# Collaborative palletizing robot arm with gripping head

## Who needs it and why
Public medical-supply depots and postal operators stack cartons by hand, and staff get hurt. They want a six-axis arm that works beside people without a fence. They buy by framework tender, which scores price, documented safety, spare parts and repair by their own technicians.

## Goals
- 1,000 stations a year.
- Payload 20 kg including the gripping head; reach 1854 mm.
- Cartons from 250 x 250 to 400 x 300 mm, up to 16 kg, gripped from above, often across a taped seam.
- Fill a 1200 x 800 mm pallet to 1.8 m above the floor. Its long side faces the arm, centred, 500 mm from the base axis.
- At least 100°/s on the first three axes and 160°/s on the wrist.
- Return to a place within ±0.5 mm.
- 50,000 working hours.
- Drive electronics replaced on site without opening a greased space.

## Limits
- Base within 900 x 750 mm on the floor.
- Station at most 230 kg; arm alone at most 80 kg, for a small hoist.
- IP54, indoors, 5 to 40 °C.
- ISO 10218-1 and ISO/TS 15066. A trapped person can be freed with motor power off.

## Must fit
- Existing control cabinet: 48 V, 1000 W mean, motor supply limited to 60 A, separate control supply, CAN bus, 24 V inputs and outputs.
- Tool face ISO 9409-1-50-4-M6.
- Stands already in the depots: six M10 on a 210 mm circle, the first at 30°, and two 8 mm dowels at x = -25, y = ±110 mm.
- Site compressed air.

## Cost
Factory cost at most €12,000 per station, without cabinet.

## Maker
A mid-sized robot builder with machining, sheet-metal, welding, moulding and electronics shops. Regular suppliers cover forgings, castings, extrusions, gears, motors, bearings, rubber, plastics, heat treatment and coatings.

**Design reasoning**

## What 20 kg at 1854 mm asks of each joint

With the arm level and the head plumb, the payload alone loads the shoulder with 20 x 9.81 x 1.854 = 364 N m. The arm's own weight roughly doubles that. My estimates, still to be tested, are 724 N m at the shoulder, 277 at the elbow and 45 at the first wrist joint.

Mass far out therefore costs more than mass near the base. The ±0.5 mm target rules out backlash: three arc minutes at 1854 mm are already 1.6 mm.

## Why the arm stands on a pedestal

To hold a carton top at 1.8 m, the wrist must be 262 mm higher, because tool end, spacer and head hang below it. Bolted to the floor, the shoulder would sit at 215 mm and the wrist 1847 mm above it. The two links span only 1716 mm.

A 700 mm pedestal and a 20 mm plate raise the shoulder to 935 mm. The farthest carton centre, that of a 250 mm carton in the pallet's corner, is 1267 mm from the base axis, and the head reaches it up to 1.97 m. The pedestal is a 200 mm square tube between steel plates, inside a folded casing. Steel is cheap, and mass here costs no torque, as long as the station stays under 230 kg.

## Links side by side

The links are 1000 and 716 mm, with 138 mm more at the wrist. Shoulder, elbow and first wrist axes are parallel. A linkage palletizer would keep its motors low, but its bars close on hands. Links in one plane would need a fork at the elbow, with a second bearing out on the arm and one side of the joint blocked.

So the upper arm lies 222 mm beside the base axis and the forearm 28 mm. Between their tubes, 222 - 28 - 65 - 52 = 77 mm stay clear. ISO 13854 asks 100 for a hand, so the links must stand wider apart or the force between them be limited. Links meet with a 1 mm gap, too narrow for a finger.

## Three joint sizes, not one or six

One size throughout would give the simplest spares. But a large reducer, motor and brake weigh 9.0 kg and the small set 1.3 kg. Three large sets in the wrist would add 23 kg, more than the payload. Six sizes would multiply tooling and spares, which neither the cost aim nor the tender allows. I take two large joints, one medium and three small.

Planetary gears lose on backlash, so all have strain wave reducers. At 75% efficiency:

- Large: 8.2 N m x 121 x 0.75 = 744 N m continuous, 1070 peak.
- Medium: 3.1 x 121 x 0.75 = 281 N m, 459 peak.
- Small: 0.8 x 101 x 0.75 = 60.6 N m, 107 peak.

The medium size cannot serve the shoulder. The motors are wound for 2420 rpm, which gives 120°/s, and 3030 rpm in the wrist, which gives 180°/s.

Each brake holds its joint without power. The shoulder's gives 10 x 121 = 1210 N m, above the 724 to be held and below the reducer's momentary 2033. The same torque tilts the base joint's crossed roller bearing, which I order with 8 mm rollers for 1250 N m.

## Grease at one end, electronics at the other

From output to cap, a joint holds reducer, motor, brake, encoders and driver. The motor is a cartridge in a cast carrier, clamped with the reducer by twelve screws. Lip seals and O-rings keep the grease at the output end, so a technician who opens the cap meets the driver and no grease.

The cap is also the heat sink. Its ribs press soft pads onto the transistors. Two encoders read motor and output; 19 bits at the output resolve 0.02 mm at full reach. Their difference, with the motor current, also shows a collision.

## Housings that a steel core cannot leave

The large housing is 174 mm wide inside, but its cap opening is 166 mm and its inner ledge 152 mm. A solid core could not be drawn out. Milling it from a block would start with about 22 kg of aluminium, which the cost aim excludes. At 1,000 to 3,000 a year of each kind, I use A356 gravity die castings round sand cores. The caps are open shapes and suit pressure die casting in A380.

The arms are 6061 tubes, bonded and screwed to turned ends. With the base and shoulder brakes closing together, the upper arm's root sees up to √2 x 1210 = 1711 N m. Where the 130 mm tube is bored to 120 mm, that is 29 MPa, of the 240 or so at which 6061-T6 yields. Stiffness sets the diameter: a 100 mm tube with the same wall would bend 2.3 times as far.

Joint outputs enter sockets and are held by radial screws, 24 at the large and medium joints and 16 at the small. Their friction must also carry the tilting moment, because the spigots are only 12 to 18 mm deep. At the foot, a brake stop asks 4 x 1210 / (24 x 0.164) = 1230 N of the most loaded screw; whether its preload gives that has to be worked out. The fit is h6 in H7, so that the screws can close the gap. Silicone bands cover the heads.

## Power through the middle, air outside

Shoulder torque at full speed is 724 x 2.09 = 1.5 kW, or about 42 A at 48 V with the reducer's losses but without the motor's. The planner shares the 60 A among the axes. Four loose cores run through the hollow joints: supply, return and earth, and one that holds the control supply and the bus. The first three have 10 mm² as far as the elbow, then 2.5 mm² behind a 25 A fuse. Loose cores take half a turn without slip rings, and rubber grips keep the pull off the boards.

The 8 mm vacuum hose runs outside in clips, where it is easily changed.

## One large mouth for a taped carton

Separate cups each have to seal, and one on a taped seam leaks. I use one cast bell with a 216 mm silicone skirt and a grooved 160 mm rubber pad. The skirt still fits on the smallest carton. Holding 16 kg threefold takes 471 N; over the pad's 20,100 mm² that is 0.23 bar. The ejector sits on the pedestal and hangs on the cabinet's own outputs, so a stop does not drop the carton. A mains failure would, if the suction valve closed without current, so I order the ejector with one that stays open. When the air fails, alone or with the mains, the carton still drops. Against that the ejector needs a reservoir of compressed air behind a check valve. Its size has to be worked out from the air used and the time people need to step clear, and its place found, since the pedestal's casing is welded shut. How long this holds a taped carton must be tested.

## Building and servicing it

Motor cartridges are built first, then closed into their housings with reducer and output. Base and shoulder joints are joined on the bench, where the lowest screws are free. The arm grows upward from the foot, with the cables threaded at each step. Drivers, caps and the vacuum head come last.

## Check against the brief

- Reach: met, 1854 mm. Payload: to be tested; with the head plumb I estimate 724 of 744 N m at the shoulder and 277 of 281 at the elbow.
- Cartons: mass within the payload, 16 + 1.3 kg for the head. Grip on taped and dusty tops to be tested.
- Pallet: met, to 1.97 m. The nearest carton centre, at 625 mm, folds the elbow to 155 of its 160°, which leaves 5 for a fixed stop.
- Speed: met by each axis alone, 120 and 180°/s. Combined moves may be slowed to stay within 60 A.
- Return within ±0.5 mm: to be tested.
- 50,000 hours: missed at full load and reach. Shoulder and elbow then exceed their reducers' catalogue torques of 523 and 178 N m. Larger ones cost mass and new housings: may the buyer's technicians exchange these two instead, at intervals worked out from the stacking cycle? Catalogue torque itself stands for only 7,000 to 10,000 hours at 2000 rpm, so the other four reducers' life must be calculated too, and that of seals and cables.
- Electronics without opening grease: met.
- Floor space: met, 790 x 660 mm.
- Mass: open. By estimate 203 to 209 of 230 kg, with 65 to 71 of 80 for the arm; stops, scanner and reservoir come on top and have to be added in.
- IP54 and temperature: to be tested.
- Safety standards: missed at full speed and reach, where 1.854 x 2.09 = 3.9 m/s is too fast for contact under ISO/TS 15066; a scanner must slow the arm near people, which costs stacking rate. Its place and fields have to be worked out from the measured stopping distance. Missed too for want of fixed stops, of the air reservoir and of a lifting aid. The rest is to be tested. A hold-to-run key opens one brake at a time with motor power off. At the shoulder a loaded level arm then sinks: lifting it takes at least 724 / 1.854 = 390 N at the tool, so a lifting aid for whoever is caught beneath has to be found. Scanner, stops, reservoir and lifting aid are not in the model yet, and all hold up its release, as do the buyer's answer on the reducers and the maker's on their bearings.
- Tool face: met. A rim of 70 mm would give its own six screws more room, but stand 7 mm over the standard's 63. So it is 63 mm across, and the screws sit on a 55 mm circle, with 2 mm of metal outside their threads. Foot pattern (six M10 on 210 mm from 30°, 8 mm dowels at x = -25, y = ±110 mm), 48 V, CAN and site air: met. Mean power of 1000 W: to be tested.
- Cost: not costed; parts and labour have to be summed against the €12,000. Cast housings and three joint sizes serve it.

I accept these weak spots, the first only if the maker allows it and the second only with the fixed stops it names:

- The base bearing has 3% in hand in a brake stop, and its maker must confirm the rating. Brakes stray by more, and the base's tilts the shoulder's bearing nearly as hard, so the stop must be measured and its peak allowed on both. By my estimate their rollers bear 80 kN at rest, against 2 x 1.21 / 0.145 = 17 in a stop, on their 145 mm circle. Weaker brakes might let the arm fall: holding takes 724 / 121 = 6 N m.
- Travel is limited only in software. Safety planes in the controller keep the arm off the pedestal top and the folded wrist off the upper arm. Base, shoulder and elbow need fixed stops too, shielded from fingers, which may cost a few degrees. Their strength has to be worked out from the arm's energy at full speed, and their place found, since the 1 mm gaps between links leave no room.
- A carton must hang within 20° of plumb, and the hose goes taut if the head is turned upside down. The controller bars steeper tilts while a carton is held, and an upturned head at all times.
- The larger sockets are milled to H7 and need gauging one by one.
- The tubes' deep seats need a wide spindle or a steady rest.
- Each end sleeve has two seating levels, of which only one will bear; the other must be drawn clear.
- First castings need X-rays for voids.
- The tool socket's current limit is untried, and must be tested on a short circuit before release.

design.py (build123d, millimetres) builds the pieces and their assembly, and ends with product, the parts list, where each made piece names the folder of its shop programs. Its other words: bodies: what moves as one, the first standing still; joins: how the copies of a body hold; joints: a tree, each at 0 in the pose drawn; couples: gears, screws, belts and cables; cables: drawn only; order: each copy with the way it comes from, and how far; show: about six seconds of the product at work; stands: false if it is held, hung or bolted down; mounted: what a wall, door or bench holds; yearly: how many are made in a year; spec: the ratings, loads, sizes and flows of such a product; drives: what moves each axis; tools: tool points with their payload; tolerances: datums, sizes and fits that matter, by piece. Part 1 of 3:

FILE: design.py
"""Six-axis palletizing collaborative arm, 20 kg at 1854 mm, on its pedestal and with its vacuum head."""
import math
from collections import defaultdict, namedtuple
from functools import cache

from build123d import *


# ---------------------------------------------------------------- axes and pose
SHOULDER_HEIGHT, UPPER_ARM, FOREARM = 215, 1000, 716
WRIST_OFFSET, WRIST_PITCH, TOOL_DROP = 166, 138, 120
SWING, LIFT, DROP = 31, 40, 8

# ---------------------------------------------------------------- fits and screws
FIT, FIT_SHARE = 0.04, 0.0007  # clearance of a spigot, off its diameter: the least, and as a share of it
LINK_FIT = 0.04  # of a spigot (h6) in a link's socket (H7), whose radial screws must close it before they clamp
HEAD_FIT = 0.2  # of the spacer's two pilots, each of which has a round dowel beside it
REGISTER = 0.01  # clearance of the two pilots that centre a motor shaft in its reducer
SHAFT_PRESS, SEAT_PRESS = 0.01, 0.02  # a ball bearing on its k5 journal, and the fixed one in its N6 seat
BUSH_PRESS, BUSH_PLAY, BUSH_LENGTH = 0.06, 0.1, 8  # the plain bush: its oversize, and the play that is left once its bore has closed by that
OVERSIZE = 0.2  # a rubber-cased seal over its bore
BOND, RETAINER = 0.3, 0.03  # room for epoxy, and for retaining compound, on the diameter
LEAD = 0.5  # lead-in chamfer
GAP = 1  # between two links
ODD = 6  # degrees: one screw of a circle stands off its even place, so that the piece fits one way only
STRETCH = 0.02  # share by which a rubber ring is smaller than its seat
# Every screw and standoff goes in with medium threadlocker, which also seals its hole.
Metric = namedtuple("Metric", "pitch drill clear head counterbore key flat_key")
METRIC = {
    2.5: Metric(0.45, 2.05, 2.9, 4.5, 5, 2, 1.5), 3: Metric(0.5, 2.5, 3.4, 5.5, 6, 2.5, 2), 4: Metric(0.7, 3.3, 4.5, 7, 8, 3, 2.5),
    5: Metric(0.8, 4.2, 5.5, 8.5, 9.5, 4, 3), 6: Metric(1, 5, 6.6, 10, 11, 5, 4), 10: Metric(1.5, 8.5, 11, 16, 18, 8, 6),
    12: Metric(1.75, 10.2, 13.5, 18, 20, 10, 8),
}
WASHERS, BONDED_SEAL = {6: (6.4, 12, 1.6), 10: (10.5, 20, 2)}, (10.7, 16, 1.5)  # bore, diameter, thickness
FLAT_HEAD = 2.24  # ISO 10642: head over thread diameter
BUTTON_HEAD = {3: 5.7, 6: 10.5}  # ISO 7380
SUNK = 0.3  # a countersunk head lies this far under a curved face
SPOT_FACE = 22  # under an M10 head on a cast face
POINT = 140  # drill point angle

# ---------------------------------------------------------------- joint modules
LARGE_PLUG, MEDIUM_PLUG, SMALL_PLUG, SIGNAL_PLUG = (20, 24, 11), (20, 18, 11), (12, 13, 7), (7, 9, 5)  # mated: long, wide, high
PLUGS = {LARGE_PLUG: ("Large plug", "keyed power plug and board socket, 60 V 60 A, 120 A peak, for cores to 10 mm2"),
         MEDIUM_PLUG: ("Medium plug", "keyed power plug and board socket, 60 V 45 A, 90 A peak, for cores to 4 mm2"),
         SMALL_PLUG: ("Small plug", "keyed power plug and board socket, 60 V 25 A, 40 A peak, for cores to 2.5 mm2"),
         SIGNAL_PLUG: ("Signal plug", "keyed latching plug and board socket, 1.25 mm pitch, 3 A")}
# A loom is four loose cores of one diameter: their bend radius as a bundle, the plug at both its ends, in which they lie in a row,
# the bore that just takes them, and the hole for the rubber grip that holds them.
Loom = namedtuple("Loom", "name core bend plug bore hole")
ARM_LOOM, WRIST_LOOM = Loom("Large", 5, 20, LARGE_PLUG, 12, 17), Loom("Small", 2.5, 10, SMALL_PLUG, 6, 10)
# A motor's lead is four loose cores too: three phases of 6, 4 or 1 mm2, and the thermistor's pair.
Lead = namedtuple("Lead", "core bend plug")
# A half bridge: the size of its two transistors, how far they lie apart, and the pitch of the rows.
Bridge = namedtuple("Bridge", "name size apart pitch")
HEAVY_BRIDGE, LIGHT_BRIDGE = Bridge("Large", (6, 5, 1), 9.8, 10), Bridge("Small", (3.3, 3.3, 1), 6, 7)
# A parallel key, DIN 6885 A, sized to the hollow shaft's wall: width and height, length, and the depth of its ways in shaft and hub.
Key = namedtuple("Key", "size length shaft hub")
# A module's z runs toward its output from the seat of the reducer's hat; its x points to the housing's neck.
JOINT_TABLE = dict(
    name=("Large", "Medium", "Small"),  # J1 and J2; J3; J4 to J6
    barrel=(186, 150, 106),
    front=(106, 94, 68),  # neck's axis to the rim
    back=(108, 82, 63),  # neck's axis to the top of the cap
    wall=(6, 5, 4),
    ledge=(14, 12, 9),  # the ring that the cartridge is screwed to
    ledge_bore=(152, 120, 78),
    gear=(45, 32, 20),  # frame size of the reducer
    ratio=(121, 121, 101),  # flexspline held, circular spline out
    gear_d=(178, 142, 90),
    gear_circle=(166, 132, 84),
    gear_m=(6, 5, 3),
    gear_screw=(60, 45, 30),
    hat=(5, 5, 4.5),  # rim of the flexspline
    ring_top=(38, 28, 18),  # outer ring of the crossed roller bearing
    roller=(8, 4.5, 2.8),  # its rollers; size 45 is ordered with the largest that its narrow ring takes
    spline_top=(57, 42, 29),
    spline_d=(144, 110, 70),
    pitch_d=(114, 81, 51),
    out_circle=(130, 100, 62),
    out_screw=(35, 30, 22),
    flange=(18, 16, 12),  # output flange
    flange_d=(164, 132, 92),
    tube_d=(30, 25, 17),  # output tube
    tube_bore=(25, 20, 13),
    tail=(28, 24, 16),  # its thread for the output encoder's ring
    tube_seal=((52, 7), (47, 7), (32, 5)),  # in the cam, on the output tube: diameter, width
    output_seal=(8, 4.5, 3.5),  # its width
    cam_seat=(35, 22, 14),  # front end of the motor shaft
    cam_m=(4, 4, 2.5),
    cam_screw=(16, 14, 8),
    cam_web=(9, 7, 5),
    shaft_bore=(34, 28, 19),
    front_bearing=((50, 65), (45, 58), (30, 42)),  # 6810, 6809, 6806
    retainer_d=(87, 78, 57.5),  # the plate behind its outer ring
    retainer_circle=(75, 67, 49),
    retainer_m=(3, 2.5, 2.5),
    retainer_screw=(8, 6, 6),
    rear_bearing=((45, 58), (35, 47), (25, 37)),  # 6809, 6807, 6805
    seal_d=(62, 55, 40),  # shaft seal ahead of the front bearing
    carrier_d=(136, 104, 76),
    carrier_flange=(8, 6, 5),
    rear_m=(5, 4, 3),
    rear_screw=(20, 18, 16),
    stator_d=(115, 85, 60),
    stator_bore=(87, 63, 43),
    stack=(50, 30, 16),
    winding=(6.5, 5.5, 4.5),
    stator_rim=(2.8, 2.2, 1.8),
    slots=(24, 18, 18),
    poles=(28, 20, 16),
    rotor_bore=(72, 51, 33),
    brake_d=(104, 78, 56),
    magnet=(14, 12, 10),  # the brake's body
    brake_m=(4, 3, 3),
    brake_screw=(30, 25, 25),
    key=(Key(4, 10, 2.5, 1.8), Key(3, 10, 1.8, 1.4), Key(2, 8, 1.2, 1)),  # for the brake's hub
    post=(35, 35, 30),  # standoffs under the encoder reader
    spacer=(18, 18, 12),  # standoffs under the driver
    board_d=(156, 122, 82),
    harness=(ARM_LOOM, ARM_LOOM, WRIST_LOOM),  # through the neck
    through=(ARM_LOOM, WRIST_LOOM, WRIST_LOOM),  # through the output tube
    bridge=(HEAVY_BRIDGE, HEAVY_BRIDGE, LIGHT_BRIDGE),
    lead=(Lead(4, 20, LARGE_PLUG), Lead(3.2, 13, MEDIUM_PLUG), Lead(1.6, 10, SMALL_PLUG)),
    cap_count=(8, 8, 6),  # screws round the cap
    gear_nm=(523, 178, 52), gear_mean=(806, 281, 64), peak=(1070, 459, 107),  # the reducer: at 2000 rpm, highest mean torque, repeated peak
    momentary=(2033, 892, 191), tilting=(1250, 580, 187),  # what it bears when the brake stops it, and the running moment on its bearing
    motor_nm=(8.2, 3.1, 0.8), amps=(37, 19, 7), brake_nm=(10, 3.5, 1.2), speed=(120, 120, 180),
    gear_grams=(5900, 2900, 810), motor_grams=(2155, 800, 270), brake_grams=(950, 500, 220),
)
EFFICIENCY = 0.75  # of a reducer
GEAR_SCREWS, CAM_SCREWS, REAR_SCREWS, BRAKE_SCREWS, POSTS = 12, 4, 4, 3, 4
PILOT = 3  # depth of the pilots on circular spline and cam
HAT_PILOT, DIAPHRAGM = 2, 3  # height of the carrier's pilot in the hat's rim, and of the diaphragm over it
CARTRIDGE_PIN, CARTRIDGE_PIN_LENGTH, CARTRIDGE_HOLE = 3, 8, 3.1  # clocks the cartridge on the housing's ledge
SEAL_STEP = 1  # the output seal's shoulder
GEAR_CORD, GEAR_GROOVE = 1, (1.4, 0.75)  # O-rings at both faces of a reducer, and their grooves
BEARING_W, BALL, SEAL_W, WAVE_W = 7, 3.5, 5, 1.5
RETAINER_PLATE, RETAINER_SCREWS, PROUD = 2, 4, 0.1  # the fixed outer ring stands proud of its seat, so that the plate clamps it
SNAP_RING, SNAP_GAP, SNAP_PLAY = (2.3, 1.5), 4, 0.05  # ahead of the fixed inner ring: its section and opening, and the shaft's end play
SNAP_GROOVE, SNAP_DEPTH = 1.6, 0.4  # its groove, which keeps it spread, so that it clings beyond the motor's top speed
WINDING_AIR = 1  # at both ends of the potted windings
REAR_FLANGE, REAR_SPIGOT = 10, 2
ARMATURE, LINING, BRAKE_PLATE, AIR_GAP = 2.5, 3, 2, 0.1
KEYS, KEY_AT, BRAKE_HUB = 2, 2.5, 6  # the keys' middle behind the brake disc's face, and the length of its hub, which floats on them
ENCODER_HUB, ENCODER_RING, ENCODER_GAP, RING_WALL, SENSOR_AIR = 5, 3, 2, 9, 0.6
TAIL_STOP, SEAL_RAMP = 1, 20  # the output ring's lip, which bears on the tube's end, and the degrees of the tube's lead-in for its seal
TAIL_THREAD, TAIL_PITCH, SET_SCREW = 3, 0.5, (2.5, 8)  # the output ring's threaded hub, and the motor ring's set screws
BOARD, GRIP_PLATE = 1.6, 2
# The gap between rib and transistor strays by 0.3, and by 0.9 at worst: the pad, a putty that flows and keeps little load, is pressed by 10 to 70%.
PAD, PAD_GAP, PAD_SPRING, RIB_DRAFT = 3, 1.8, 0.3, 3  # a thermal pad, free and pressed, how far it springs back, and the draft of the cap's rib that carries it
SIGNAL_LEAD, LEAD_SLANT = 2, 30  # the motor's lead leaves the potting at so many degrees to the axis
PLUG_ANGLES = dict(neck=0, tube=90, motor=180, brake=255, encoder=285)  # round the driver, seen from the cap
BEND = 3.25  # bend radius over cable diameter
LIP, LIP_LENGTH = 10, 12  # inside the housing's cap end
CORD, GLAND = 1.5, (2, 1.2)  # O-rings under the caps and on the spigots, and their step
GRIP_RIM, GUIDE, GUIDE_SQUEEZE = 2, 8, 3  # flange of a rubber grip; foam guide in an arm, and its oversize
CAP_HEIGHT, CAP_WALL, CAP_RING = 7, 2.5, 9
BAND, BAND_GRIP = 1.2, 1.3  # a band's thickness, and how much smaller it is than the groove that catches it


class Joint:
    """One column of the table, and the levels along the axis that follow from it."""

    def __init__(self, column):
        vars(self).update({key: row[column] for key, row in JOINT_TABLE.items()})
        self.socket = self.spline_top - PILOT  # where the next link begins
        self.face = self.socket + self.flange
        self.rim = self.socket - GAP
        self.neck = self.rim - self.front
        self.end = self.neck - self.back + CAP_HEIGHT
        self.seat = -self.carrier_flange
        self.hub = self.seat + BEARING_W + 2 + SEAL_W
        self.bearing = self.seat - PROUD  # rear face of the fixed bearing
        self.groove = self.bearing + BEARING_W + SNAP_RING[1] + SNAP_PLAY - SNAP_GROOVE
        self.groove_d = self.front_bearing[0] - 2 * SNAP_DEPTH
        self.stack_top = self.seat - RETAINER_PLATE - WINDING_AIR - self.winding
        self.stack_end = self.stack_top - self.stack
        self.carrier_end = self.stack_end - self.winding - WINDING_AIR - REAR_SPIGOT
        self.rear_seat = self.carrier_end + REAR_SPIGOT
        self.rear = self.carrier_end - REAR_FLANGE
        self.disc = self.rear - self.magnet - ARMATURE - AIR_GAP
        self.brake_end = self.disc - LINING - AIR_GAP - BRAKE_PLATE
        self.reader = self.rear - self.post
        self.rings = self.reader + ENCODER_GAP
        self.shaft_end = self.rings + ENCODER_RING + 1
        self.tube_end = self.rings - TAIL_THREAD + TAIL_STOP
        self.plate = self.reader - BOARD - GRIP_PLATE
        self.board = self.plate - self.spacer
        self.cam_top = self.spline_top - 1.5
        self.hat_bore = self.spline_d + 2
        self.hat_ring, self.spline_ring = self.hat_bore + 3, self.pitch_d + 3  # bores of the reducer's O-rings
        self.output_seal_d = self.gear_d + 2 * SEAL_STEP
        self.plate_d = self.barrel - 2 * LIP - 1
        self.inlet = (self.plate_d - self.harness.hole) / 2 - GRIP_RIM  # radius of the grip for the loom from the neck
        self.rear_circle = (self.carrier_d + self.stator_d) / 2
        self.cam_circle = (self.front_bearing[0] + self.shaft_bore) / 2
        self.brake_circle = self.brake_d - 8
        self.cap_circle = self.barrel - CAP_RING
        self.rated = min(self.gear_mean, int(self.motor_nm * self.ratio * EFFICIENCY))


LARGE, MEDIUM, SMALL = Joint(0), Joint(1), Joint(2)

# ---------------------------------------------------------------- links
# A socket takes a spigot, with a row of radial screws under a band. A root takes an arm's flange, with axial screws under a cone.
Socket = namedtuple("Socket", "d bore depth row m screw count")
LARGE_SOCKET = Socket(182, LARGE.flange_d, LARGE.flange, 10, 6, 20, 24)
MEDIUM_SOCKET = Socket(MEDIUM.barrel, MEDIUM.flange_d, MEDIUM.flange, 9, 5, 16, 24)
SMALL_SOCKET = Socket(104, SMALL.flange_d, SMALL.flange, 6.5, 4, 12, 16)
ARM_SOCKET = Socket(130, 116, 18, 9, 5, 14, 24)
Root = namedtuple("Root", "d bore depth circle m screw count")
UPPER_ROOT = Root(170, 160, 8, 146, 6, 20, 12)
FORE_ROOT = Root(142, 134, 7, 120, 5, 16, 12)
PIN_D, PIN_LENGTH, PIN_OUT = 4, 10, 3  # clocks a spigot in its socket
ROOT_DOWEL, ROOT_DOWEL_LENGTH, ROOT_DOWEL_DEPTH = 6, 14, 8  # clocks an arm in its root
Neck = namedtuple("Neck", "end length blend")
BASE_NECK, SHOULDER_NECK = Neck(LARGE_SOCKET, 115, 3.5), Neck(UPPER_ROOT, 115, 10)
ELBOW_NECK, FORE_NECK, WRIST_NECK = Neck(ARM_SOCKET, 104, 10), Neck(FORE_ROOT, 92, 8), Neck(SMALL_SOCKET, 69, 3)
UPPER_OFFSET = BASE_NECK.length + GAP + LARGE.front
FORE_OFFSET = WRIST_OFFSET - WRIST_PITCH
ELBOW_LENGTH = UPPER_OFFSET - MEDIUM.front - GAP - FORE_OFFSET
COLLAR, LAP = 3, 40  # an end sleeve's stop, and the bonded length in a tube
# bore: the tube's bored seats; raw: its bore as drawn; way: the bore of adapter and sleeve; turn: from the root's dowel to the sleeve's pin
Arm = namedtuple("Arm", "d bore raw length root socket way turn")
UPPER = Arm(ARM_SOCKET.d, 120, 118, UPPER_ARM - SHOULDER_NECK.length - ELBOW_NECK.length - COLLAR, UPPER_ROOT, ARM_SOCKET, 100, 0)
FORE = Arm(SMALL_SOCKET.d, 95, 94, FOREARM - FORE_NECK.length - WRIST_NECK.length - COLLAR, FORE_ROOT, SMALL_SOCKET, 78, 180)
ROOT_FILLET = 3  # from an adapter's flange to its lap; the tube's mouth is chamfered by as much
TUBE_SCREWS, TUBE_ROW, TUBE_STEP, TUBE_SEAT = 6, 9, 17, LAP + 2
CONE_HEIGHT, CONE_SKIRT, CONE_WALL = 22, 7, 2.5

FOOT_D, FOOT_RIM, FOOT_WAIST, FOOT_WALL = 240, 18, 85, 9
FOOT_HEIGHT = SHOULDER_HEIGHT - LARGE.front - GAP
FOOT_CIRCLE, FOOT_BOLTS, FOOT_POCKET, FOOT_SEAT = 210, 6, 28, 20
FOOT_DOWELS, FOOT_DOWEL, FOOT_DOWEL_LENGTH, FOOT_DOWEL_DEPTH = [(-25, 110), (-25, -110)], 8, 30, 12
FOOT_SLOT = 9  # the second dowel stands in a slot so long, which points at the first
PORT_Z, PORT_WIDTH, PORT_FACE, PORT_DEPTH, PORT_THREAD = 30, 40, 121, 26, (25, 1.5)  # the base socket's boss, M25 x 1.5
EARTH_CIRCLE, EARTH_ANGLE, EARTH_BOSS, EARTH_THREAD = 176, 60, 16, 14  # the arm's M6 earth bolt, under the flare
LUG_PALM, LUG_TUBE, LUG_REACH = (11, 2), (4.8, 6.8, 9), 20.5  # its cable lug: palm; the tube's bore, diameter and length; bolt to mouth
CLAMP_WIDTH, CLAMP_WALL, CLAMP_TAB, CLAMP_REACH = 15, 1.5, 2, 15  # the loom's clamp, on a second such boss: band, band with lining, both its ends, loom to bolt

# ---------------------------------------------------------------- tool end and vacuum head; z runs down, from J6's socket
TOOL_D, TOOL_STEP, TOOL_LENGTH, TOOL_FLOOR, TOOL_ROOM = 108, 14, 38, 6, 84
TOOL_FACE = TOOL_DROP - SMALL.front - GAP
TOOL_FLANGE_D, TOOL_FLANGE_CIRCLE, TOOL_PILOT = 63, 55, 36
ISO_CIRCLE, ISO_RECESS, ISO_M, ISO_PIN, ISO_DEPTH = 50, 31.5, 6, 6, 6  # ISO 9409-1-50-4-M6
TOOL_PORT_Z, TOOL_PORT_THREAD, TOOL_PORT_SEAT, TOOL_PORT_FACE = 24.5, (12, 1), 52.5, 16  # M12 x 1, for button and socket
TOOL_TURN, TOOL_SOCKET_ANGLE = 33, 110  # the button from the arm's plane, and the socket from the button
HEAD_TURN = -8  # the filter from the button
TOOL_BOARD_D, TOOL_BOARD_CIRCLE, TOOL_POST = 68, 58, 6
TIE, TIE_AT = (2.5, 1), 3  # the tie that holds the harness to the tool board, and how far from the plug
SPACER_LENGTH, SPACER_FLANGE, SPACER_D, STEM_D = 90, 5, 63, 25
BELL_D, BELL_HEIGHT, BRIM_D, BRIM, BELL_WALL = 134, 34, 186, 8, 5
HUB_D, HUB_LENGTH, HUB_HOLE, STEM_PIN_CIRCLE = 34, 16, 10.5, 17.5  # the hole stays inside the bonded seal's lip
STUD_THREAD, FILTER_BOSS, FILTER_THREAD = 9, 22, 8
STUD_CIRCLE, STUD_BOSS = 104, 17
FILTER_D, FILTER_HEIGHT, FILTER_AT, G14 = 44, 10, 38, (13.157, 1.337, 11.8)  # G1/4: thread, pitch, drill
SKIRT_D, SKIRT_ROOT, SKIRT_HEIGHT, SKIRT_WALL, SKIRT_RIBS = 216, 172, 25, 2, 60
GRID_D, GRID, BEAD, SQUEEZE = 162, 3, (2, 3), 0.7  # the grid squeezes the bead on the skirt's inner edge
GRID_Z = BELL_HEIGHT + BRIM + BEAD[1] - SQUEEZE
GRID_HOLES = [(0, 1, 22), (48, 6, 14), (82, 12, 12)]  # circle, count, diameter
CUSHION_D, CUSHION, CUSHION_HOLE, CUSHION_GROOVE, CUSHION_GROOVES = 160, 5, 12, (4, 2), 12  # the suction pad, which stands over the screws' heads
HOSE = 8

# ---------------------------------------------------------------- pedestal
STAND_WIDTH, STAND_BACK = 790, 355
STAND_DEPTH, STAND_HEIGHT = 580, 700
STAND_TOP, STAND_FLOOR, SHELL, SHELL_BEND, SHELL_INSET = 12, 8, 2, 3, 10
COLUMN, COLUMN_WALL = 200, 6
ANCHOR_RIM, ANCHOR_HOLE = 40, 14
STAND_Y = STAND_BACK - STAND_DEPTH / 2
SHELL_HEIGHT = STAND_HEIGHT - STAND_TOP - STAND_FLOOR
PLATE, PLATE_THICK, PLATE_BOLTS, PLATE_EDGE = 275, 20, 235, 1
CABLE_HOLE, CABLE_HOLE_AT = 40, (250, 130)
OUTLET_HEIGHT = 60  # where the cable and the air line leave the back
EJECTOR, EJECTOR_AT, EJECTOR_SCREWS = (40, 90, 36), (305, 20), 76
EJECTOR_PLUG, EJECTOR_LEAD, SUPPLY_CABLE = (31, 30, 22), 5, 15  # where its lead leaves the angled M12 plug; the two cables to the control box


# ================================================================ features
def broken(outline):
    """An outline of (r, z) corners, with those that carry a third number chamfered by it."""
    points = []
    for before, corner, after in zip(outline[-1:] + outline[:-1], outline, outline[1:] + outline[:1]):
        if not any(corner[2:]):
            points.append(corner[:2])
            continue
        for other in (before, after):
            share = corner[2] / math.dist(corner[:2], other[:2])
            points.append(tuple(a + (b - a) * share for a, b in zip(corner[:2], other[:2])))
    return points


def half_section(outline):
    """The half section of a round piece, ready to revolve; it lies away from the neck."""
    with BuildSketch(Plane((0, 0, 0), x_dir=(-1, 0, 0), z_dir=(0, 1, 0))) as half:
        Polygon(*broken(outline), align=None)
    return half.sketch


def spigot_radius(d):
    return (d - max(FIT, round(FIT_SHARE * d, 2))) / 2


def link_radius(d):
    return (d - LINK_FIT) / 2


def annulus(bore, d, z0, z1, edge=0):
    return [corner + (edge,) for corner in ((bore / 2, z0), (d / 2, z0), (d / 2, z1), (bore / 2, z1))]


FLIP = Rot(180, 0, 0)
UP = (Align.CENTER, Align.CENTER, Align.MIN)
DOWN = (Align.CENTER, Align.CENTER, Align.MAX)


def circle(d, count, z, start=0, under=False):
    """Places on a bolt circle; their z points out of the face, which looks down if under."""
    return [Rot(0, 0, start + k * 360 / count) * Pos(d / 2, 0, z) * (FLIP if under else Pos()) for k in range(count)]


def radial(d, count, z, start=None):
    """Places round a cylinder, their z pointing outward; by default half a step off the x axis."""
    return [at * Rot(0, 90, 0) for at in circle(d, count, z, 180 / count if start is None else start)]


def drill_depth(m, depth):
    return depth + 2 * METRIC[m].pitch


@cache
def drilled(d, depth, thread=0, thread_depth=0):
    """A blind hole with the drill's point, and its thread at the major diameter."""
    point = d / 2 / math.tan(math.radians(POINT / 2))
    mouth = [(d / 2, -thread_depth), (thread / 2, -thread_depth), (thread / 2, 0)] if thread else [(d / 2, 0)]
    with BuildPart() as hole:
        revolve(half_section([(0, 0), (0, -depth - point), (d / 2, -depth), *mouth]), Axis.Z)
    return hole.part


def tapped(m, depth):
    return drilled(METRIC[m].drill, drill_depth(m, depth), m, depth)


@cache
def countersunk(m, depth, sunk=0):
    head, clear = FLAT_HEAD * m / 2 + sunk, METRIC[m].clear / 2
    with BuildPart() as hole:
        revolve(half_section([(0, sunk), (0, -depth), (clear, -depth), (clear, clear - head), (head + sunk, sunk)]), Axis.Z)
    return hole.part


def cut(hole, places):
    with Locations(*places):
        add(hole, mode=Mode.SUBTRACT)


def bore(d, depth, places):
    with Locations(*places):
        Cylinder(d / 2, depth, align=DOWN, mode=Mode.SUBTRACT)


def socket_screws(s):
    return radial(s.d - 2 * BAND, s.count, s.row)


def spigot_thread(s):
    """How deep a spigot is tapped for the socket's screws."""
    return math.ceil(s.screw - (s.d - s.bore) / 2 + BAND + SUNK + 1.5 * METRIC[s.m].pitch)


def spigot_nose(d, z):
    """The corners of a spigot's end at z, with the step for its O-ring."""
    return [(link_radius(d), z - GLAND[1], 0.3), (d / 2 - GLAND[0], z - GLAND[1]), (d / 2 - GLAND[0], z)]


def root_screws(root):
    return circle(root.circle, root.count, root.depth, 180 / root.count, under=True)


def root_dowel(root):
    return circle(root.circle, 1, root.depth, under=True)[0]


def one_way(places):
    return [Rot(0, 0, ODD) * places[0], *places[1:]]


def root_thread(root):
    return root.screw - root.depth + 1.5


@cache
def seat(end):
    """What is machined out of a socket or root; z runs inward from its end face."""
    r = end.bore / 2
    with BuildPart() as room:
        revolve(half_section([(0, 0), (r + LEAD, 0), (r, LEAD), (r, end.depth), (0, end.depth)]), Axis.Z)
        if isinstance(end, Socket):
            revolve(half_section(annulus(end.d - 2 * BAND, end.d + 2, 0, end.depth)), Axis.Z)  # step for the band
            with Locations((end.d / 2, 0, 0)):  # slot for the clocking pin
                Box(end.d / 2, PIN_D + 0.1, end.row + PIN_D / 2 + 0.5, align=(Align.MAX, Align.CENTER, Align.MIN))
    return room.part


def machine_end(end, at):
    cut(seat(end), [at])
    if isinstance(end, Socket):
        cut(countersunk(end.m, (end.d - end.bore) / 2, SUNK), [at * p for p in socket_screws(end)])
    else:
        cut(tapped(end.m, root_thread(end)), [at * p for p in root_screws(end)])
        cut(drilled(ROOT_DOWEL, ROOT_DOWEL_DEPTH), [at * root_dowel(end)])


# ================================================================ housings
def neck_end(z, neck):
    """The end face of a neck whose axis crosses the barrel's at z: z inward, x toward the module's output."""
    return Plane((neck.length, 0, z), x_dir=(0, 0, 1), z_dir=(-1, 0, 0)).location


def throat(end):
    """The cast opening behind a socket or root."""
    return end.bore - 8 if isinstance(end, Socket) else end.circle - 2 * end.m - 4


def neck_room(z, neck, wall):
    """The cast hollow of a neck, which narrows to the throat behind its seat."""
    wide, narrow = neck.end.d / 2 - wall - 0.5, throat(neck.end) / 2
    step = neck.end.depth + (4 if isinstance(neck.end, Socket) else 16)
    with BuildPart() as room:
        revolve(half_section([(0, step), (narrow - 1, step), (wide, step + wide - narrow + 1), (wide, neck.length), (0, neck.length)]), Axis.Z)
    return room.part.moved(neck_end(z, neck))


@cache
def housing_skin(j, neck, stock=0):
    """Barrel and neck, blended; stock lengthens the three ends."""
    with BuildPart() as skin:
        revolve(half_section(annulus(0, j.barrel, j.end - stock, j.rim + stock)), Axis.Z)
        with BuildSketch(Plane((0, 0, j.neck), x_dir=(0, 0, 1), z_dir=(1, 0, 0))):
            Circle(neck.end.d / 2)
        extrude(amount=neck.length + stock)
        fillet(skin.edges(Select.NEW), neck.blend)
    return skin.part


@cache
def housing_core(j, neck, stock=0):
    """The cast hollow; stock narrows the bores that are machined."""
    inner, lip, under = j.barrel / 2 - j.wall, j.barrel / 2 - LIP - stock, j.seat - j.ledge
    ledge, mouth, lip_top = j.ledge_bore / 2 - stock, j.gear_d / 2 - stock, j.end + LIP_LENGTH
    with BuildPart() as core:
        add(neck_room(j.neck, neck, j.wall))
        with Locations((0, 0, under - 2)):
            Box(400, 400, under - 2 - lip_top - LIP + j.wall - 1, align=DOWN, mode=Mode.INTERSECT)
        with Locations(neck_end(j.neck, neck) * Pos(0, 0, -stock)):
            Cylinder(throat(neck.end) / 2, neck.length, align=UP)
        revolve(half_section(annulus(0, j.barrel, under - 2, j.rim)), Axis.Z, mode=Mode.SUBTRACT)  # the wall runs on round the reducer
        revolve(half_section(annulus(0, j.barrel, j.end, lip_top + LIP - j.wall + 1)), Axis.Z, mode=Mode.SUBTRACT)
        revolve(half_section([(0, j.end - stock), (lip, j.end - stock), (lip, lip_top - stock), (inner, lip_top + LIP - j.wall), (inner, under, 1.2),
                         (ledge, under), (ledge, j.seat + stock), (mouth, j.seat + stock, stock), (mouth, j.rim + stock), (0, j.rim + stock)]), Axis.Z)
    return core.part


def gear_screws(j, z):
    return circle(j.gear_circle, GEAR_SCREWS, z)


def cartridge_pin(j, z):
    return circle(j.gear_circle, 1, z, 180 + 180 / GEAR_SCREWS)[0]


def cap_face(j):
    return Pos(0, 0, j.end) * FLIP


def cap_screws(j, z):
    return one_way(circle(j.cap_circle, j.cap_count, z, 180 / j.cap_count))


CAP_THREAD = 7


def housing(j, neck):
    lip, mouth = j.barrel / 2 - LIP, j.output_seal_d / 2
    with BuildPart() as part:
        add(housing_skin(j, neck))
        add(housing_core(j, neck), mode=Mode.SUBTRACT)
        revolve(half_section([(0, j.rim - j.output_seal), (mouth, j.rim - j.output_seal), (mouth, j.rim - LEAD), (mouth + LEAD, j.rim), (0, j.rim)]), Axis.Z, mode=Mode.SUBTRACT)
        revolve(half_section(annulus(0, 2 * (lip + GLAND[0]), j.end, j.end + GLAND[1])), Axis.Z, mode=Mode.SUBTRACT)
        bore(j.gear_m, j.ledge, gear_screws(j, j.seat))
        cut(drilled(CARTRIDGE_HOLE, PIN_OUT + 1), [cartridge_pin(j, j.seat)])
        cut(tapped(3, CAP_THREAD), [cap_face(j) * p for p in cap_screws(j, 0)])
        machine_end(neck.end, neck_end(j.neck, neck))
    return part.part


def make_base_housing():
    return housing(LARGE, BASE_NECK)


def make_shoulder_housing():
    return housing(LARGE, SHOULDER_NECK)


def make_elbow_housing():
    return housing(MEDIUM, ELBOW_NECK)


def make_wrist_housing():
    return housing(SMALL, WRIST_NECK)


def domed(r, z0, z1):
    """Half section of a barrel from z0 that ends in a half ball about z1."""
    with BuildSketch(Plane((0, 0, 0), x_dir=(-1, 0, 0), z_dir=(0, 1, 0))) as half:
        with BuildLine():
            Polyline((0, z1 + r), (0, z0), (r, z0), (r, z1))
            CenterArc((0, z1), r, 0, 90)
        make_face()
    return half.sketch


@cache
def forearm_elbow_skin(stock=0):
    with BuildPart() as skin:
        revolve(domed(MEDIUM_SOCKET.d / 2, -stock, ELBOW_LENGTH), Axis.Z)
        with BuildSketch(Plane((0, 0, ELBOW_LENGTH), x_dir=(0, 0, 1), z_dir=(1, 0, 0))):
            Circle(FORE_ROOT.d / 2)
        extrude(amount=FORE_NECK.length + stock)
        fillet(skin.edges(Select.NEW), FORE_NECK.blend)
    return skin.part


@cache
def forearm_elbow_core(stock=0):
    inner, narrow, step = MEDIUM_SOCKET.d / 2 - MEDIUM.wall, throat(MEDIUM_SOCKET) / 2, MEDIUM_SOCKET.depth + 4
    with BuildPart() as core:
        revolve(domed(inner, step + inner - narrow, ELBOW_LENGTH), Axis.Z)
        revolve(half_section([(0, -stock), (narrow, -stock), (narrow, step), (inner, step + inner - narrow), (0, step + inner - narrow)]), Axis.Z)
        add(neck_room(ELBOW_LENGTH, FORE_NECK, MEDIUM.wall))
        with Locations(neck_end(ELBOW_LENGTH, FORE_NECK) * Pos(0, 0, -stock)):
            Cylinder(throat(FORE_ROOT) / 2, FORE_NECK.length, align=UP)
    return core.part


def make_forearm_elbow():
    with BuildPart() as part:
        add(forearm_elbow_skin())
        add(forearm_elbow_core(), mode=Mode.SUBTRACT)
        machine_end(MEDIUM_SOCKET, Pos())
        machine_end(FORE_ROOT, neck_end(ELBOW_LENGTH, FORE_NECK))
    return part.part


# ================================================================ foot
FOOT_SOCKET = Pos(0, 0, FOOT_HEIGHT) * FLIP
FOOT_PORT = Pos(PORT_FACE, 0, PORT_Z) * Rot(0, 90, 0)
FOOT_THROAT = FOOT_HEIGHT - LARGE_SOCKET.depth
FOOT_EARTH = circle(EARTH_CIRCLE, 1, PORT_Z + LUG_TUBE[1] / 2, EARTH_ANGLE, under=True)[0] * Rot(0, 0, 180)
FOOT_CLAMP = Pos(math.sqrt((EARTH_CIRCLE / 2) ** 2 - CLAMP_REACH ** 2), -CLAMP_REACH, PORT_Z + ARM_LOOM.core + CLAMP_WALL) * Rot(0, 0, 90) * FLIP
FOOT_BOSSES = (FOOT_EARTH, FOOT_CLAMP)


def foot_bolts(z):
    return circle(FOOT_CIRCLE, FOOT_BOLTS, z, 30)


@cache
def foot_hollow():
    """The underside, hollowed between the bolts' bosses and drawn downward."""
    r, waist = FOOT_D / 2 - FOOT_WALL, LARGE_SOCKET.d / 2 - FOOT_WALL
    with BuildPart() as room:
        revolve(half_section([(0, 0), (r - 5, 0), (r - 6, FOOT_RIM + 10), (waist + 2, FOOT_WAIST - 8), (throat(LARGE_SOCKET) / 2, FOOT_WAIST),
                         (throat(LARGE_SOCKET) / 2 - 0.2, FOOT_THROAT), (0, FOOT_THROAT)]), Axis.Z)
        with Locations(*foot_bolts(0)):
            Cone(FOOT_POCKET / 2 + 5, FOOT_POCKET / 2 + 9, FOOT_WAIST, align=UP, mode=Mode.SUBTRACT)
        with Locations(*[at * Pos(0, 0, 1) * FLIP for at in FOOT_BOSSES]):
            Cone(EARTH_BOSS / 2, EARTH_BOSS / 2 + 1.8, FOOT_WAIST - PORT_Z, align=UP, mode=Mode.SUBTRACT)
    return room.part


@cache
def foot_casting():
    r, waist, draft = FOOT_D / 2, LARGE_SOCKET.d / 2, 1.5
    with BuildPart() as pocket:
        with BuildSketch():
            with Locations((17, 0)):
                SlotCenterToCenter(30, FOOT_POCKET)
        extrude(amount=FOOT_THROAT - FOOT_SEAT, taper=-draft)
        fillet(pocket.faces().sort_by(Axis.Z)[0].edges(), 2)
    with BuildPart() as part:
        with BuildSketch(Plane.XZ) as half:
            Polygon((0, 0), (r, 0), (r - 0.6, FOOT_RIM), (waist + 0.3, FOOT_WAIST - 3), (waist, FOOT_THROAT), (0, FOOT_THROAT), align=None)
            fillet(half.vertices().filter_by(lambda v: 1 < v.Y < FOOT_WAIST), 20)
        revolve(axis=Axis.Z)
        with BuildSketch():
            with Locations((PORT_FACE - 19, 0)):
                RectangleRounded(44, PORT_WIDTH, 4)
        extrude(amount=PORT_Z + PORT_WIDTH / 2, taper=2)
        add(foot_hollow(), mode=Mode.SUBTRACT)
        cut(pocket.part, foot_bolts(FOOT_SEAT + 1))
    return part.part


def make_foot():
    with BuildPart() as part:
        add(foot_casting())
        revolve(half_section(annulus(LARGE_SOCKET.bore - 2, LARGE_SOCKET.d - BAND, FOOT_THROAT, FOOT_HEIGHT)), Axis.Z)
        machine_end(LARGE_SOCKET, FOOT_SOCKET)
        bore(SPOT_FACE, 3, foot_bolts(FOOT_SEAT + 3))
        bore(METRIC[10].clear, FOOT_SEAT, foot_bolts(FOOT_SEAT))
        cut(drilled(FOOT_DOWEL, FOOT_DOWEL_DEPTH), [Pos(*FOOT_DOWELS[0]) * FLIP])
        with BuildSketch():
            with Locations(FOOT_DOWELS[1]):
                SlotOverall(FOOT_SLOT, FOOT_DOWEL + FIT, rotation=90)
        extrude(amount=FOOT_DOWEL_DEPTH, mode=Mode.SUBTRACT)
        with Locations(FOOT_PORT):
            Box(3 * PORT_Z, PORT_WIDTH, 5, align=UP, mode=Mode.SUBTRACT)
        bore(PORT_THREAD[0], PORT_DEPTH, [FOOT_PORT])
        bore(SPOT_FACE, 2, [at * Pos(0, 0, 2) for at in FOOT_BOSSES])
        cut(tapped(6, EARTH_THREAD), FOOT_BOSSES)
    return part.part


# ================================================================ arms; z runs outward from the root's end face
def tube_outline(arm):
    r, step, lap, raw, far = arm.d / 2, arm.length - TUBE_STEP, arm.bore / 2, arm.raw / 2, arm.length - TUBE_SEAT
    return [(lap, 0, ROOT_FILLET), (r, 0, 0.3), (r, step), (r - BAND, step), (r - BAND, arm.length), (lap, arm.length, LEAD),
            (lap, far), (raw, far - 2), (raw, TUBE_SEAT + 2), (lap, TUBE_SEAT)]


def tube_row(d, z, turn=0):
    return one_way(radial(d, TUBE_SCREWS, z, turn + 180 / TUBE_SCREWS))


def tube_screws(arm):
    """The rows at the root and at the far end."""
    return tube_row(arm.d, TUBE_ROW), tube_row(arm.d - 2 * BAND, arm.length - TUBE_ROW)


def arm_tube(arm):
    with BuildPart() as part:
        revolve(half_section(tube_outline(arm)), Axis.Z)
        for row in tube_screws(arm):
            cut(countersunk(arm.socket.m, 8, SUNK), row)
    return part.part


def adapter_outline(arm):
    r, lap, way = spigot_radius(arm.root.bore), (arm.bore - BOND) / 2, arm.way / 2
    return [(way, -arm.root.depth, 1), (r, -arm.root.depth, LEAD), (r, 0), (lap, 0), (lap, LAP, 1), (lap - 4, LAP), (way, 2 * TUBE_ROW)]


def adapter_screws(arm):
    return circle(arm.root.circle, arm.root.count, 0, 180 / arm.root.count)


def root_adapter(arm):
    with BuildPart() as part:
        revolve(half_section(adapter_outline(arm)), Axis.Z)
        fillet(part.edges().filter_by(GeomType.CIRCLE).filter_by_position(Axis.Z, -LEAD, LEAD).sort_by(SortBy.RADIUS)[0], ROOT_FILLET)
        bore(METRIC[arm.root.m].clear, arm.root.depth, adapter_screws(arm))
        bore(ROOT_DOWEL, arm.root.depth, circle(arm.root.circle, 1, 0))
        bore(arm.socket.m, 14, tube_row(arm.bore, TUBE_ROW))
    return part.part


def sleeve_outline(arm):
    """z runs into the socket that the sleeve enters."""
    s, lap, way = arm.socket, (arm.bore - BOND) / 2, arm.way / 2
    spigot, collar = link_radius(s.bore), s.d / 2 - BAND
    return [(lap - 4, -COLLAR - LAP), (lap, -COLLAR - LAP, 1), (lap, -COLLAR), (collar, -COLLAR), (collar, 0), (spigot, 0),
            *spigot_nose(s.bore, s.depth), (way, s.depth, 1), (way, -COLLAR - 2 * TUBE_ROW)]


def end_sleeve(arm):
    s = arm.socket
    with BuildPart() as part:
        revolve(half_section(sleeve_outline(arm)), Axis.Z)
        bore(s.m, 14, tube_row(arm.bore, -COLLAR - TUBE_ROW, arm.turn) + radial(s.bore, s.count, s.row))
        bore(PIN_D, 14, radial(s.bore, 1, s.row, 0))
    return part.part


def cone_outline(arm):
    r, tube = arm.root.d / 2, arm.d * (1 - STRETCH) / 2
    return [(r - CONE_WALL, 0), (r, 0), (r - 0.5, CONE_SKIRT, 1.5), (arm.d / 2 + 1.5, CONE_HEIGHT), (tube, CONE_HEIGHT), (tube, CONE_HEIGHT - 5),
            (arm.d / 2 + 3, CONE_HEIGHT - 5), (r - CONE_WALL - 0.5, CONE_SKIRT - 1)]


def revolved(outline):
    with BuildPart() as part:
        revolve(half_section(outline), Axis.Z)
    return part.part


def band_outline(s, past=0):
    """A band over a socket's screws, which may run on past the socket's end."""
    return annulus(s.d - 2 * BAND - BAND_GRIP, s.d, -past + 0.1, s.depth - 0.1)


def make_upper_arm_tube():
    return arm_tube(UPPER)


def make_forearm_tube():
    return arm_tube(FORE)


def make_upper_arm_adapter():
    return root_adapter(UPPER)


def make_forearm_adapter():
    return root_adapter(FORE)


def make_upper_arm_sleeve():
    return end_sleeve(UPPER)


def make_forearm_sleeve():
    return end_sleeve(FORE)


def cable_guide(arm, loom):
    """A foam disc that holds the harness in the middle of an arm."""
    with BuildPart() as part:  # its slot closes as it is squeezed in
        with BuildSketch():
            Circle((arm.way + GUIDE_SQUEEZE) / 2)
            with Locations((arm.way / 2, 0)):
                SlotCenterToCenter(arm.way, loom.bore, mode=Mode.SUBTRACT)
        extrude(amount=GUIDE)
    return part.part


def make_upper_arm_cable_guide():
    return cable_guide(UPPER, LARGE.harness)


def make_forearm_cable_guide():
    return cable_guide(FORE, SMALL.harness)


def make_upper_arm_cone():
    return revolved(cone_outline(UPPER))


def make_forearm_cone():
    return revolved(cone_outline(FORE))


def make_upper_arm_band():
    return revolved(band_outline(ARM_SOCKET, COLLAR + TUBE_STEP))


def make_forearm_band():
    return revolved(band_outline(SMALL_SOCKET, COLLAR + TUBE_STEP))


def make_large_band():
    return revolved(band_outline(LARGE_SOCKET))


def make_medium_band():
    return revolved(band_outline(MEDIUM_SOCKET))


def make_small_band():
    return revolved(band_outline(SMALL_SOCKET))


# ================================================================ caps; z runs outward from the housing's end face
def rib_tip(j):
    return j.end - j.board + BOARD + j.bridge.size[2] + PAD_GAP


def rib_size(bridge):
    return bridge.apart + bridge.size[0], bridge.size[1]


def cap(j, stock=0):
    """The driver's heat sink too: a rib reaches down to each half bridge. stock lies on the ribs' tips, which are milled."""
    r, crown, spigot, ceiling = j.barrel / 2, j.barrel / 2 - CAP_RING, j.barrel / 2 - LIP - 0.2, CAP_HEIGHT - CAP_WALL
    with BuildPart() as part:
        with BuildSketch(Plane.XZ) as half:
            Polygon((0, ceiling), (spigot - 2, ceiling), (spigot - 1.5, -2.5), (spigot - 0.5, -2.5), (spigot - 0.15, -2), (spigot, 0), (r, 0),
                    (r, CAP_WALL), (crown, CAP_WALL), (crown - 0.2, CAP_HEIGHT), (0, CAP_HEIGHT), align=None)
            fillet(half.vertices().filter_by(lambda v: v.X > 1 and v.Y == ceiling), 1)
        revolve(axis=Axis.Z)
        with BuildSketch(Plane.XY.offset(rib_tip(j) - stock)):
            with Locations(*bridges(j)):
                RectangleRounded(*rib_size(j.bridge), 1)
        extrude(amount=ceiling + 1 - rib_tip(j) + stock, taper=-RIB_DRAFT)
        fillet(part.edges(Select.NEW), 1)
        cut(countersunk(3, CAP_WALL), cap_screws(j, CAP_WALL))
    return part.part


def cap_ring(j):
    """The soft edge of a cap, which hides its screws."""
    with BuildPart() as part:
        with BuildSketch(Plane.XZ) as half:
            Polygon(*broken(annulus((j.barrel - 2 * CAP_RING) * (1 - STRETCH), j.barrel - 0.4, CAP_WALL, CAP_HEIGHT - 0.2)), align=None)
            fillet(half.vertices().group_by(Axis.Y)[-1].sort_by(Axis.X)[-1], 4)
        revolve(axis=Axis.Z)
    return part.part


def make_large_cap():
    return cap(LARGE)


def make_medium_cap():
    return cap(MEDIUM)


def make_small_cap():
    return cap(SMALL)


def make_large_cap_ring():
    return cap_ring(LARGE)


def make_medium_cap_ring():
    return cap_ring(MEDIUM)


def make_small_cap_ring():
    return cap_ring(SMALL)


# ================================================================ inside a joint
def rear_screws(j, z):
    return circle(j.rear_circle, REAR_SCREWS, z, 22.5, under=True)


def posts(j, z):
    return circle(j.rear_circle, POSTS, z, 45, under=True)


def reader_screws(j, z):
    return circle(j.rear_circle, 2, z, 90, under=True)


def retainer_screws(j, z):
    return circle(j.retainer_circle, RETAINER_SCREWS, z, 45, under=True)


def keyways(j):
    """On the shaft's crown, x along it."""
    return radial(j.rear_bearing[0], KEYS, j.disc - KEY_AT, 0)


def brake_screws(j, z):
    return circle(j.brake_circle, BRAKE_SCREWS, z, under=True)


def cam_screws(j, z):
    return circle(j.cam_circle, CAM_SCREWS, z, 45)


def out_screws(j, z):
    return circle(j.out_circle, GEAR_SCREWS, z)


def carrier_outline(j):
    bearing, stator, body, flange = (j.front_bearing[1] - SEAT_PRESS) / 2, j.stator_d / 2, j.carrier_d / 2, spigot_radius(j.gear_d)
    winding, shoulder, seal, pilot = stator - j.stator_rim + 0.8, j.bearing + BEARING_W, j.seal_d / 2, (j.hat_bore - REGISTER) / 2
    return [(stator, j.carrier_end, LEAD), (body, j.carrier_end, LEAD), (body, j.seat), (flange, j.seat, LEAD), (flange, 0, 0.3),
            (pilot, 0), (pilot, HAT_PILOT, 0.3), (bearing + 2.5, HAT_PILOT),
            (bearing + 2.5, j.hub, LEAD), (seal, j.hub, LEAD), (seal, j.hub - SEAL_W), (bearing - 2.5, j.hub - SEAL_W), (bearing - 2.5, shoulder),
            (bearing, shoulder), (bearing, j.seat, LEAD), (winding, j.seat), (winding, j.stack_top), (stator, j.stack_top)]


def carrier_thread(j):
    return j.rear_screw - REAR_FLANGE + 1.5


def retainer_thread(j):
    return j.retainer_screw - RETAINER_PLATE + 0.7


def motor_carrier(j):
    with BuildPart() as part:
        revolve(half_section(carrier_outline(j)), Axis.Z)
        bore(METRIC[j.gear_m].clear, j.carrier_flange, gear_screws(j, 0))
        bore(CARTRIDGE_PIN, j.carrier_flange, [cartridge_pin(j, 0)])
        cut(tapped(j.rear_m, carrier_thread(j)), rear_screws(j, j.carrier_end))
        cut(tapped(j.retainer_m, retainer_thread(j)), retainer_screws(j, j.seat))
    return part.part


def retainer_bore(j):
    return j.front_bearing[1] - 4


def bearing_retainer(j):
    """With the snap ring it takes the cam's thrust toward the cap: 480, 290 or 110 N at the reducer's peak."""
    with BuildPart() as part:
        revolve(half_section(annulus(retainer_bore(j), j.retainer_d, 0, RETAINER_PLATE)), Axis.Z)
        cut(countersunk(j.retainer_m, RETAINER_PLATE), retainer_screws(j, 0))
    return part.part


def rear_flange_outline(j):
    bearing, spigot, r, floor = j.rear_bearing[1] / 2, (j.stator_d - REGISTER) / 2, j.carrier_d / 2, j.rear_seat - BEARING_W - WAVE_W
    return [(bearing - 4, j.rear, 0.3), (r, j.rear, LEAD), (r, j.carrier_end), (spigot, j.carrier_end), (spigot, j.rear_seat, LEAD),
            (bearing, j.rear_seat, LEAD), (bearing, floor), (bearing - 4, floor)]


def end_turns(j):
    """Their bore and diameter."""
    return j.stator_bore + 2.6, j.stator_d - 2 * j.stator_rim


def lead_slot(j):
    """The notch for the motor lead: the radius at which its round end is centred, and its width."""
    return sum(end_turns(j)) / 4, 2 * j.lead.core + 4

def rear_flange(j):
    at, width = lead_slot(j)
    with BuildPart() as part:
        revolve(half_section(rear_flange_outline(j)), Axis.Z)
        bore(METRIC[j.rear_m].clear, REAR_FLANGE, rear_screws(j, j.rear))
        bore(3, REAR_FLANGE, posts(j, j.rear) + reader_screws(j, j.rear))
        bore(j.brake_m, REAR_FLANGE + REAR_SPIGOT, brake_screws(j, j.rear))
        with BuildSketch(Plane.XY.offset(j.rear)):
            with Locations((-at - 10, 0)):
                SlotCenterToCenter(20, width)
        extrude(amount=REAR_FLANGE + REAR_SPIGOT, mode=Mode.SUBTRACT)
    return part.part


def journals(j):
    """The shaft's ground seats for the encoder's ring, the rear and the front bearing: diameter, from, to."""
    ring = j.shaft_end + ENCODER_HUB - 1
    return (j.rear_bearing[0] - 2 - FIT, j.shaft_end, ring), (j.rear_bearing[0] + SHAFT_PRESS, ring, j.rear_seat), (j.front_bearing[0] + SHAFT_PRESS, j.bearing, j.cam_seat)


def shaft_outline(j, stock=0):
    """stock is left on the journals and in the bush's seat for grinding."""
    (hub, _), (rear, ring), (front, _) = ((d / 2 + stock, z) for d, z, _ in journals(j))
    rear_stop, front_stop, rotor, way = j.rear_bearing[0] / 2 + 1.5, j.front_bearing[0] / 2 + 1.5, spigot_radius(j.rotor_bore), j.shaft_bore / 2 - 0.4
    bush, bush_end = j.shaft_bore / 2 - stock, j.shaft_end + BUSH_LENGTH + 1
    return [(way, bush_end + 1), (bush, bush_end), (bush, j.shaft_end, 0.3 + stock), (hub, j.shaft_end, 0.3), (hub, ring), (rear, ring, 0.3 + stock), (rear, j.rear_seat),
            (rear_stop, j.rear_seat), (rear_stop, j.stack_end), (rotor, j.stack_end, LEAD), (rotor, j.stack_top), (rotor + 1, j.stack_top),
            (rotor + 1, j.stack_top + 2), (front_stop, j.stack_top + 2), (front_stop, j.bearing), (front, j.bearing), (front, j.cam_seat, LEAD + stock), (way, j.cam_seat, 0.3)]


def cam_thread(j):
    return j.cam_screw - j.cam_web + 1.5


def motor_shaft(j):
    with BuildPart() as part:
        revolve(half_section(shaft_outline(j)), Axis.Z)
        cut(tapped(j.cam_m, cam_thread(j)), cam_screws(j, j.cam_seat))
        revolve(half_section(annulus(j.groove_d, j.front_bearing[1], j.groove, j.groove + SNAP_GROOVE)), Axis.Z, mode=Mode.SUBTRACT)
        cut(make_key(j.key), [at * Pos(0, 0, -j.key.shaft) for at in keyways(j)])
    return part.part


def output_flange_outline(j):
    r, tube, spline = link_radius(j.flange_d), j.tube_d / 2 + 0.5, j.spline_d / 2
    return [(tube, j.spline_top), (spline, j.spline_top), (spline, j.socket, LEAD), (r, j.socket, 0.3), *spigot_nose(j.flange_d, j.face),
            (tube + 2, j.face), (tube + 2, j.face - 2), (tube, j.face - 2, LEAD)]


def output_flange(j, s):
    with BuildPart() as part:
        revolve(half_section(output_flange_outline(j)), Axis.Z)
        with Locations(*out_screws(j, j.face)):
            CounterBoreHole(METRIC[j.gear_m].clear / 2, METRIC[j.gear_m].counterbore / 2, j.gear_m + 0.5, j.flange - PILOT)
        cut(tapped(s.m, spigot_thread(s)), radial(s.bore, s.count, j.socket + s.row))
        cut(drilled(PIN_D, PIN_LENGTH - PIN_OUT + 1), radial(s.bore, 1, j.socket + s.row, 0))
    return part.part


def tube_journal(j):
    """The output tube's ground length, on which bush and seal run: diameter, from, to."""
    return j.tube_d - FIT, j.rings + ENCODER_RING, j.spline_top - 1


def output_tube_outline(j, stock=0):
    """The tail rises to the journal in one cone, over which the seal's lip slides."""
    (d, ring, top), way, tail = tube_journal(j), j.tube_bore / 2, j.tail / 2
    r, bonded = d / 2, (j.tube_d - RETAINER) / 2 + 0.5
    ramp = (r + stock - tail) / math.tan(math.radians(SEAL_RAMP))
    return [(way, j.tube_end, 0.3), (tail, j.tube_end, 0.4), (tail, ring), (r + stock, ring + ramp), (r + stock, top), (bonded, j.spline_top),
            (bonded, j.face - 2), (r + 2, j.face - 2), (r + 2, j.face), (way, j.face, 1.5)]


def make_large_carrier():
    return motor_carrier(LARGE)


def make_medium_carrier():
    return motor_carrier(MEDIUM)


def make_small_carrier():
    return motor_carrier(SMALL)


def make_large_bearing_retainer():
    return bearing_retainer(LARGE)


def make_medium_bearing_retainer():
    return bearing_retainer(MEDIUM)


def make_small_bearing_retainer():
    return bearing_retainer(SMALL)


def make_large_rear_flange():
    return rear_flange(LARGE)


def make_medium_rear_flange():
    return rear_flange(MEDIUM)


def make_small_rear_flange():
    return rear_flange(SMALL)


def make_large_shaft():
    return motor_shaft(LARGE)


def make_medium_shaft():
    return motor_shaft(MEDIUM)


def make_small_shaft():
    return motor_shaft(SMALL)


def make_large_output_flange():
    return output_flange(LARGE, LARGE_SOCKET)


def make_medium_output_flange():
    return output_flange(MEDIUM, MEDIUM_SOCKET)


def make_small_output_flange():
    return output_flange(SMALL, SMALL_SOCKET)


def make_large_output_tube():
    return revolved(output_tube_outline(LARGE))


def make_medium_output_tube():
    return revolved(output_tube_outline(MEDIUM))


def make_small_output_tube():
    return revolved(output_tube_outline(SMALL))


def grip_plate(j):
    """Backs the encoder reader and holds both looms; their cores are slipped in through its slit."""
    with BuildPart() as part:
        with BuildSketch():
            Circle(j.rear_bearing[0] / 2 + 7)
            for angle in (45, 135):
                SlotCenterToCenter(j.rear_circle, 10, rotation=angle)
            Rectangle(j.plate_d, j.harness.hole + 10, align=(Align.MIN, Align.CENTER))
            Circle(j.plate_d / 2, mode=Mode.INTERSECT)
            for x, loom in ((0, j.through), (j.inlet, j.harness)):
                with Locations((x, 0)):
                    Circle(loom.hole / 2, mode=Mode.SUBTRACT)
                    Rectangle(j.plate_d, loom.core + 0.5, align=(Align.MIN, Align.CENTER), mode=Mode.SUBTRACT)
            with PolarLocations(j.rear_circle / 2, POSTS, 45):
                Circle(METRIC[3].clear / 2, mode=Mode.SUBTRACT)
        extrude(amount=GRIP_PLATE)
    return part.part


def make_large_grip_plate():
    return grip_plate(LARGE)


def make_medium_grip_plate():
    return grip_plate(MEDIUM)


def make_small_grip_plate():
    return grip_plate(SMALL)


def plug_mouths(j):
    """For each plug of a driver: the width of its cable or loom, the radius of its mouth, and its size."""
    r = j.board_d / 2
    return dict(neck=(2 * j.harness.core, j.inlet - j.harness.bend, j.harness.plug), tube=(2 * j.through.core, j.through.bend + 1, j.through.plug),
                motor=(2 * j.lead.core, r - j.lead.bend, j.lead.plug),
                brake=(SIGNAL_LEAD, r - BEND * SIGNAL_LEAD, SIGNAL_PLUG), encoder=(SIGNAL_LEAD, r - BEND * SIGNAL_LEAD, SIGNAL_PLUG))


def bridges(j):
    """The middles of the three half bridges, on both sides of the motor's plug, each abreast of its pole."""
    _, mouth, (length, width, _) = plug_mouths(j)["motor"]
    return [(length * (2 * k + 1) / 6 - mouth, side * (width / 2 + row * j.bridge.pitch)) for k, (side, row) in enumerate(((1, 0.5), (-1, 0.5), (1, 1.5)))]


def board_hole(j):
    return 2 * (plug_mouths(j)["tube"][1] - 3)


def board_notches(j):
    """Where the leads come up through the rim: angle, radius of the round end's centre, width."""
    return [(PLUG_ANGLES[key], mouth + d / 2 + 2.5, d + 4) for key, (d, mouth, _) in plug_mouths(j).items() if key != "tube"]


def driver_board(j):
    with BuildPart() as part:
        with BuildSketch():
            Circle(j.board_d / 2)
            Circle(board_hole(j) / 2, mode=Mode.SUBTRACT)
            with PolarLocations(j.rear_circle / 2, POSTS, 45):
                Circle(1.6, mode=Mode.SUBTRACT)
            for angle, at, width in board_notches(j):
                with PolarLocations(at + 15, 1, angle):
                    SlotCenterToCenter(30, width, mode=Mode.SUBTRACT)
        extrude(amount=BOARD)
    return part.part


def make_large_driver():
    return driver_board(LARGE)


def make_medium_driver():
    return driver_board(MEDIUM)


def make_small_driver():
    return driver_board(SMALL)


# ================================================================ tool end and vacuum head
TOOL_INSIDE = TOOL_LENGTH - TOOL_FLOOR
TOOL_PORTS = [radial(2 * TOOL_PORT_SEAT, 1, TOOL_PORT_Z, angle)[0] for angle in (0, TOOL_SOCKET_ANGLE)]
TOOL_POSTS = circle(TOOL_BOARD_CIRCLE, 3, TOOL_INSIDE, 60, under=True)
TOOL_BODY_OUTLINE = [(SMALL_SOCKET.bore / 2, 0, LEAD), (SMALL_SOCKET.d / 2 - BAND, 0), (SMALL_SOCKET.d / 2 - BAND, SMALL_SOCKET.depth), (SMALL_SOCKET.d / 2, SMALL_SOCKET.depth),
                     (TOOL_D / 2, TOOL_STEP), (TOOL_D / 2, TOOL_LENGTH, 2), (TOOL_PILOT / 2, TOOL_LENGTH, LEAD), (TOOL_PILOT / 2, TOOL_INSIDE),
                     (TOOL_ROOM / 2, TOOL_INSIDE), (TOOL_ROOM / 2, SMALL_SOCKET.depth), (SMALL_SOCKET.bore / 2, SMALL_SOCKET.depth)]
TOOL_FLANGE_OUTLINE = [(0, TOOL_LENGTH - PILOT), (spigot_radius(TOOL_PILOT), TOOL_LENGTH - PILOT, LEAD), (spigot_radius(TOOL_PILOT), TOOL_LENGTH), (TOOL_FLANGE_D / 2, TOOL_LENGTH),
                       (TOOL_FLANGE_D / 2, TOOL_FACE, 1), (ISO_RECESS / 2, TOOL_FACE, LEAD), (ISO_RECESS / 2, TOOL_FACE - ISO_DEPTH), (0, TOOL_FACE - ISO_DEPTH)]
SPACER_PILOT_R, STEM_R = (ISO_RECESS - HEAD_FIT) / 2, (STEM_D - HEAD_FIT) / 2
SPACER_OUTLINE = [(0, -4), (SPACER_PILOT_R, -4, LEAD), (SPACER_PILOT_R, 0), (SPACER_D / 2, 0), (SPACER_D / 2, SPACER_FLANGE, LEAD), (18.5, SPACER_FLANGE),
                  (STEM_R, 18), (STEM_R, SPACER_LENGTH + PILOT, LEAD), (0, SPACER_LENGTH + PILOT)]
TOOL_FLANGE_THREAD, STEM_THREAD, STEM_PIN_DEPTH = 7.5, 25, PIN_LENGTH / 2 + 1.5


def tool_flange_screws(z):
    return circle(TOOL_FLANGE_CIRCLE, 6, z, 30, under=True)


def iso_screws(z):
    return circle(ISO_CIRCLE, 4, z, 45)
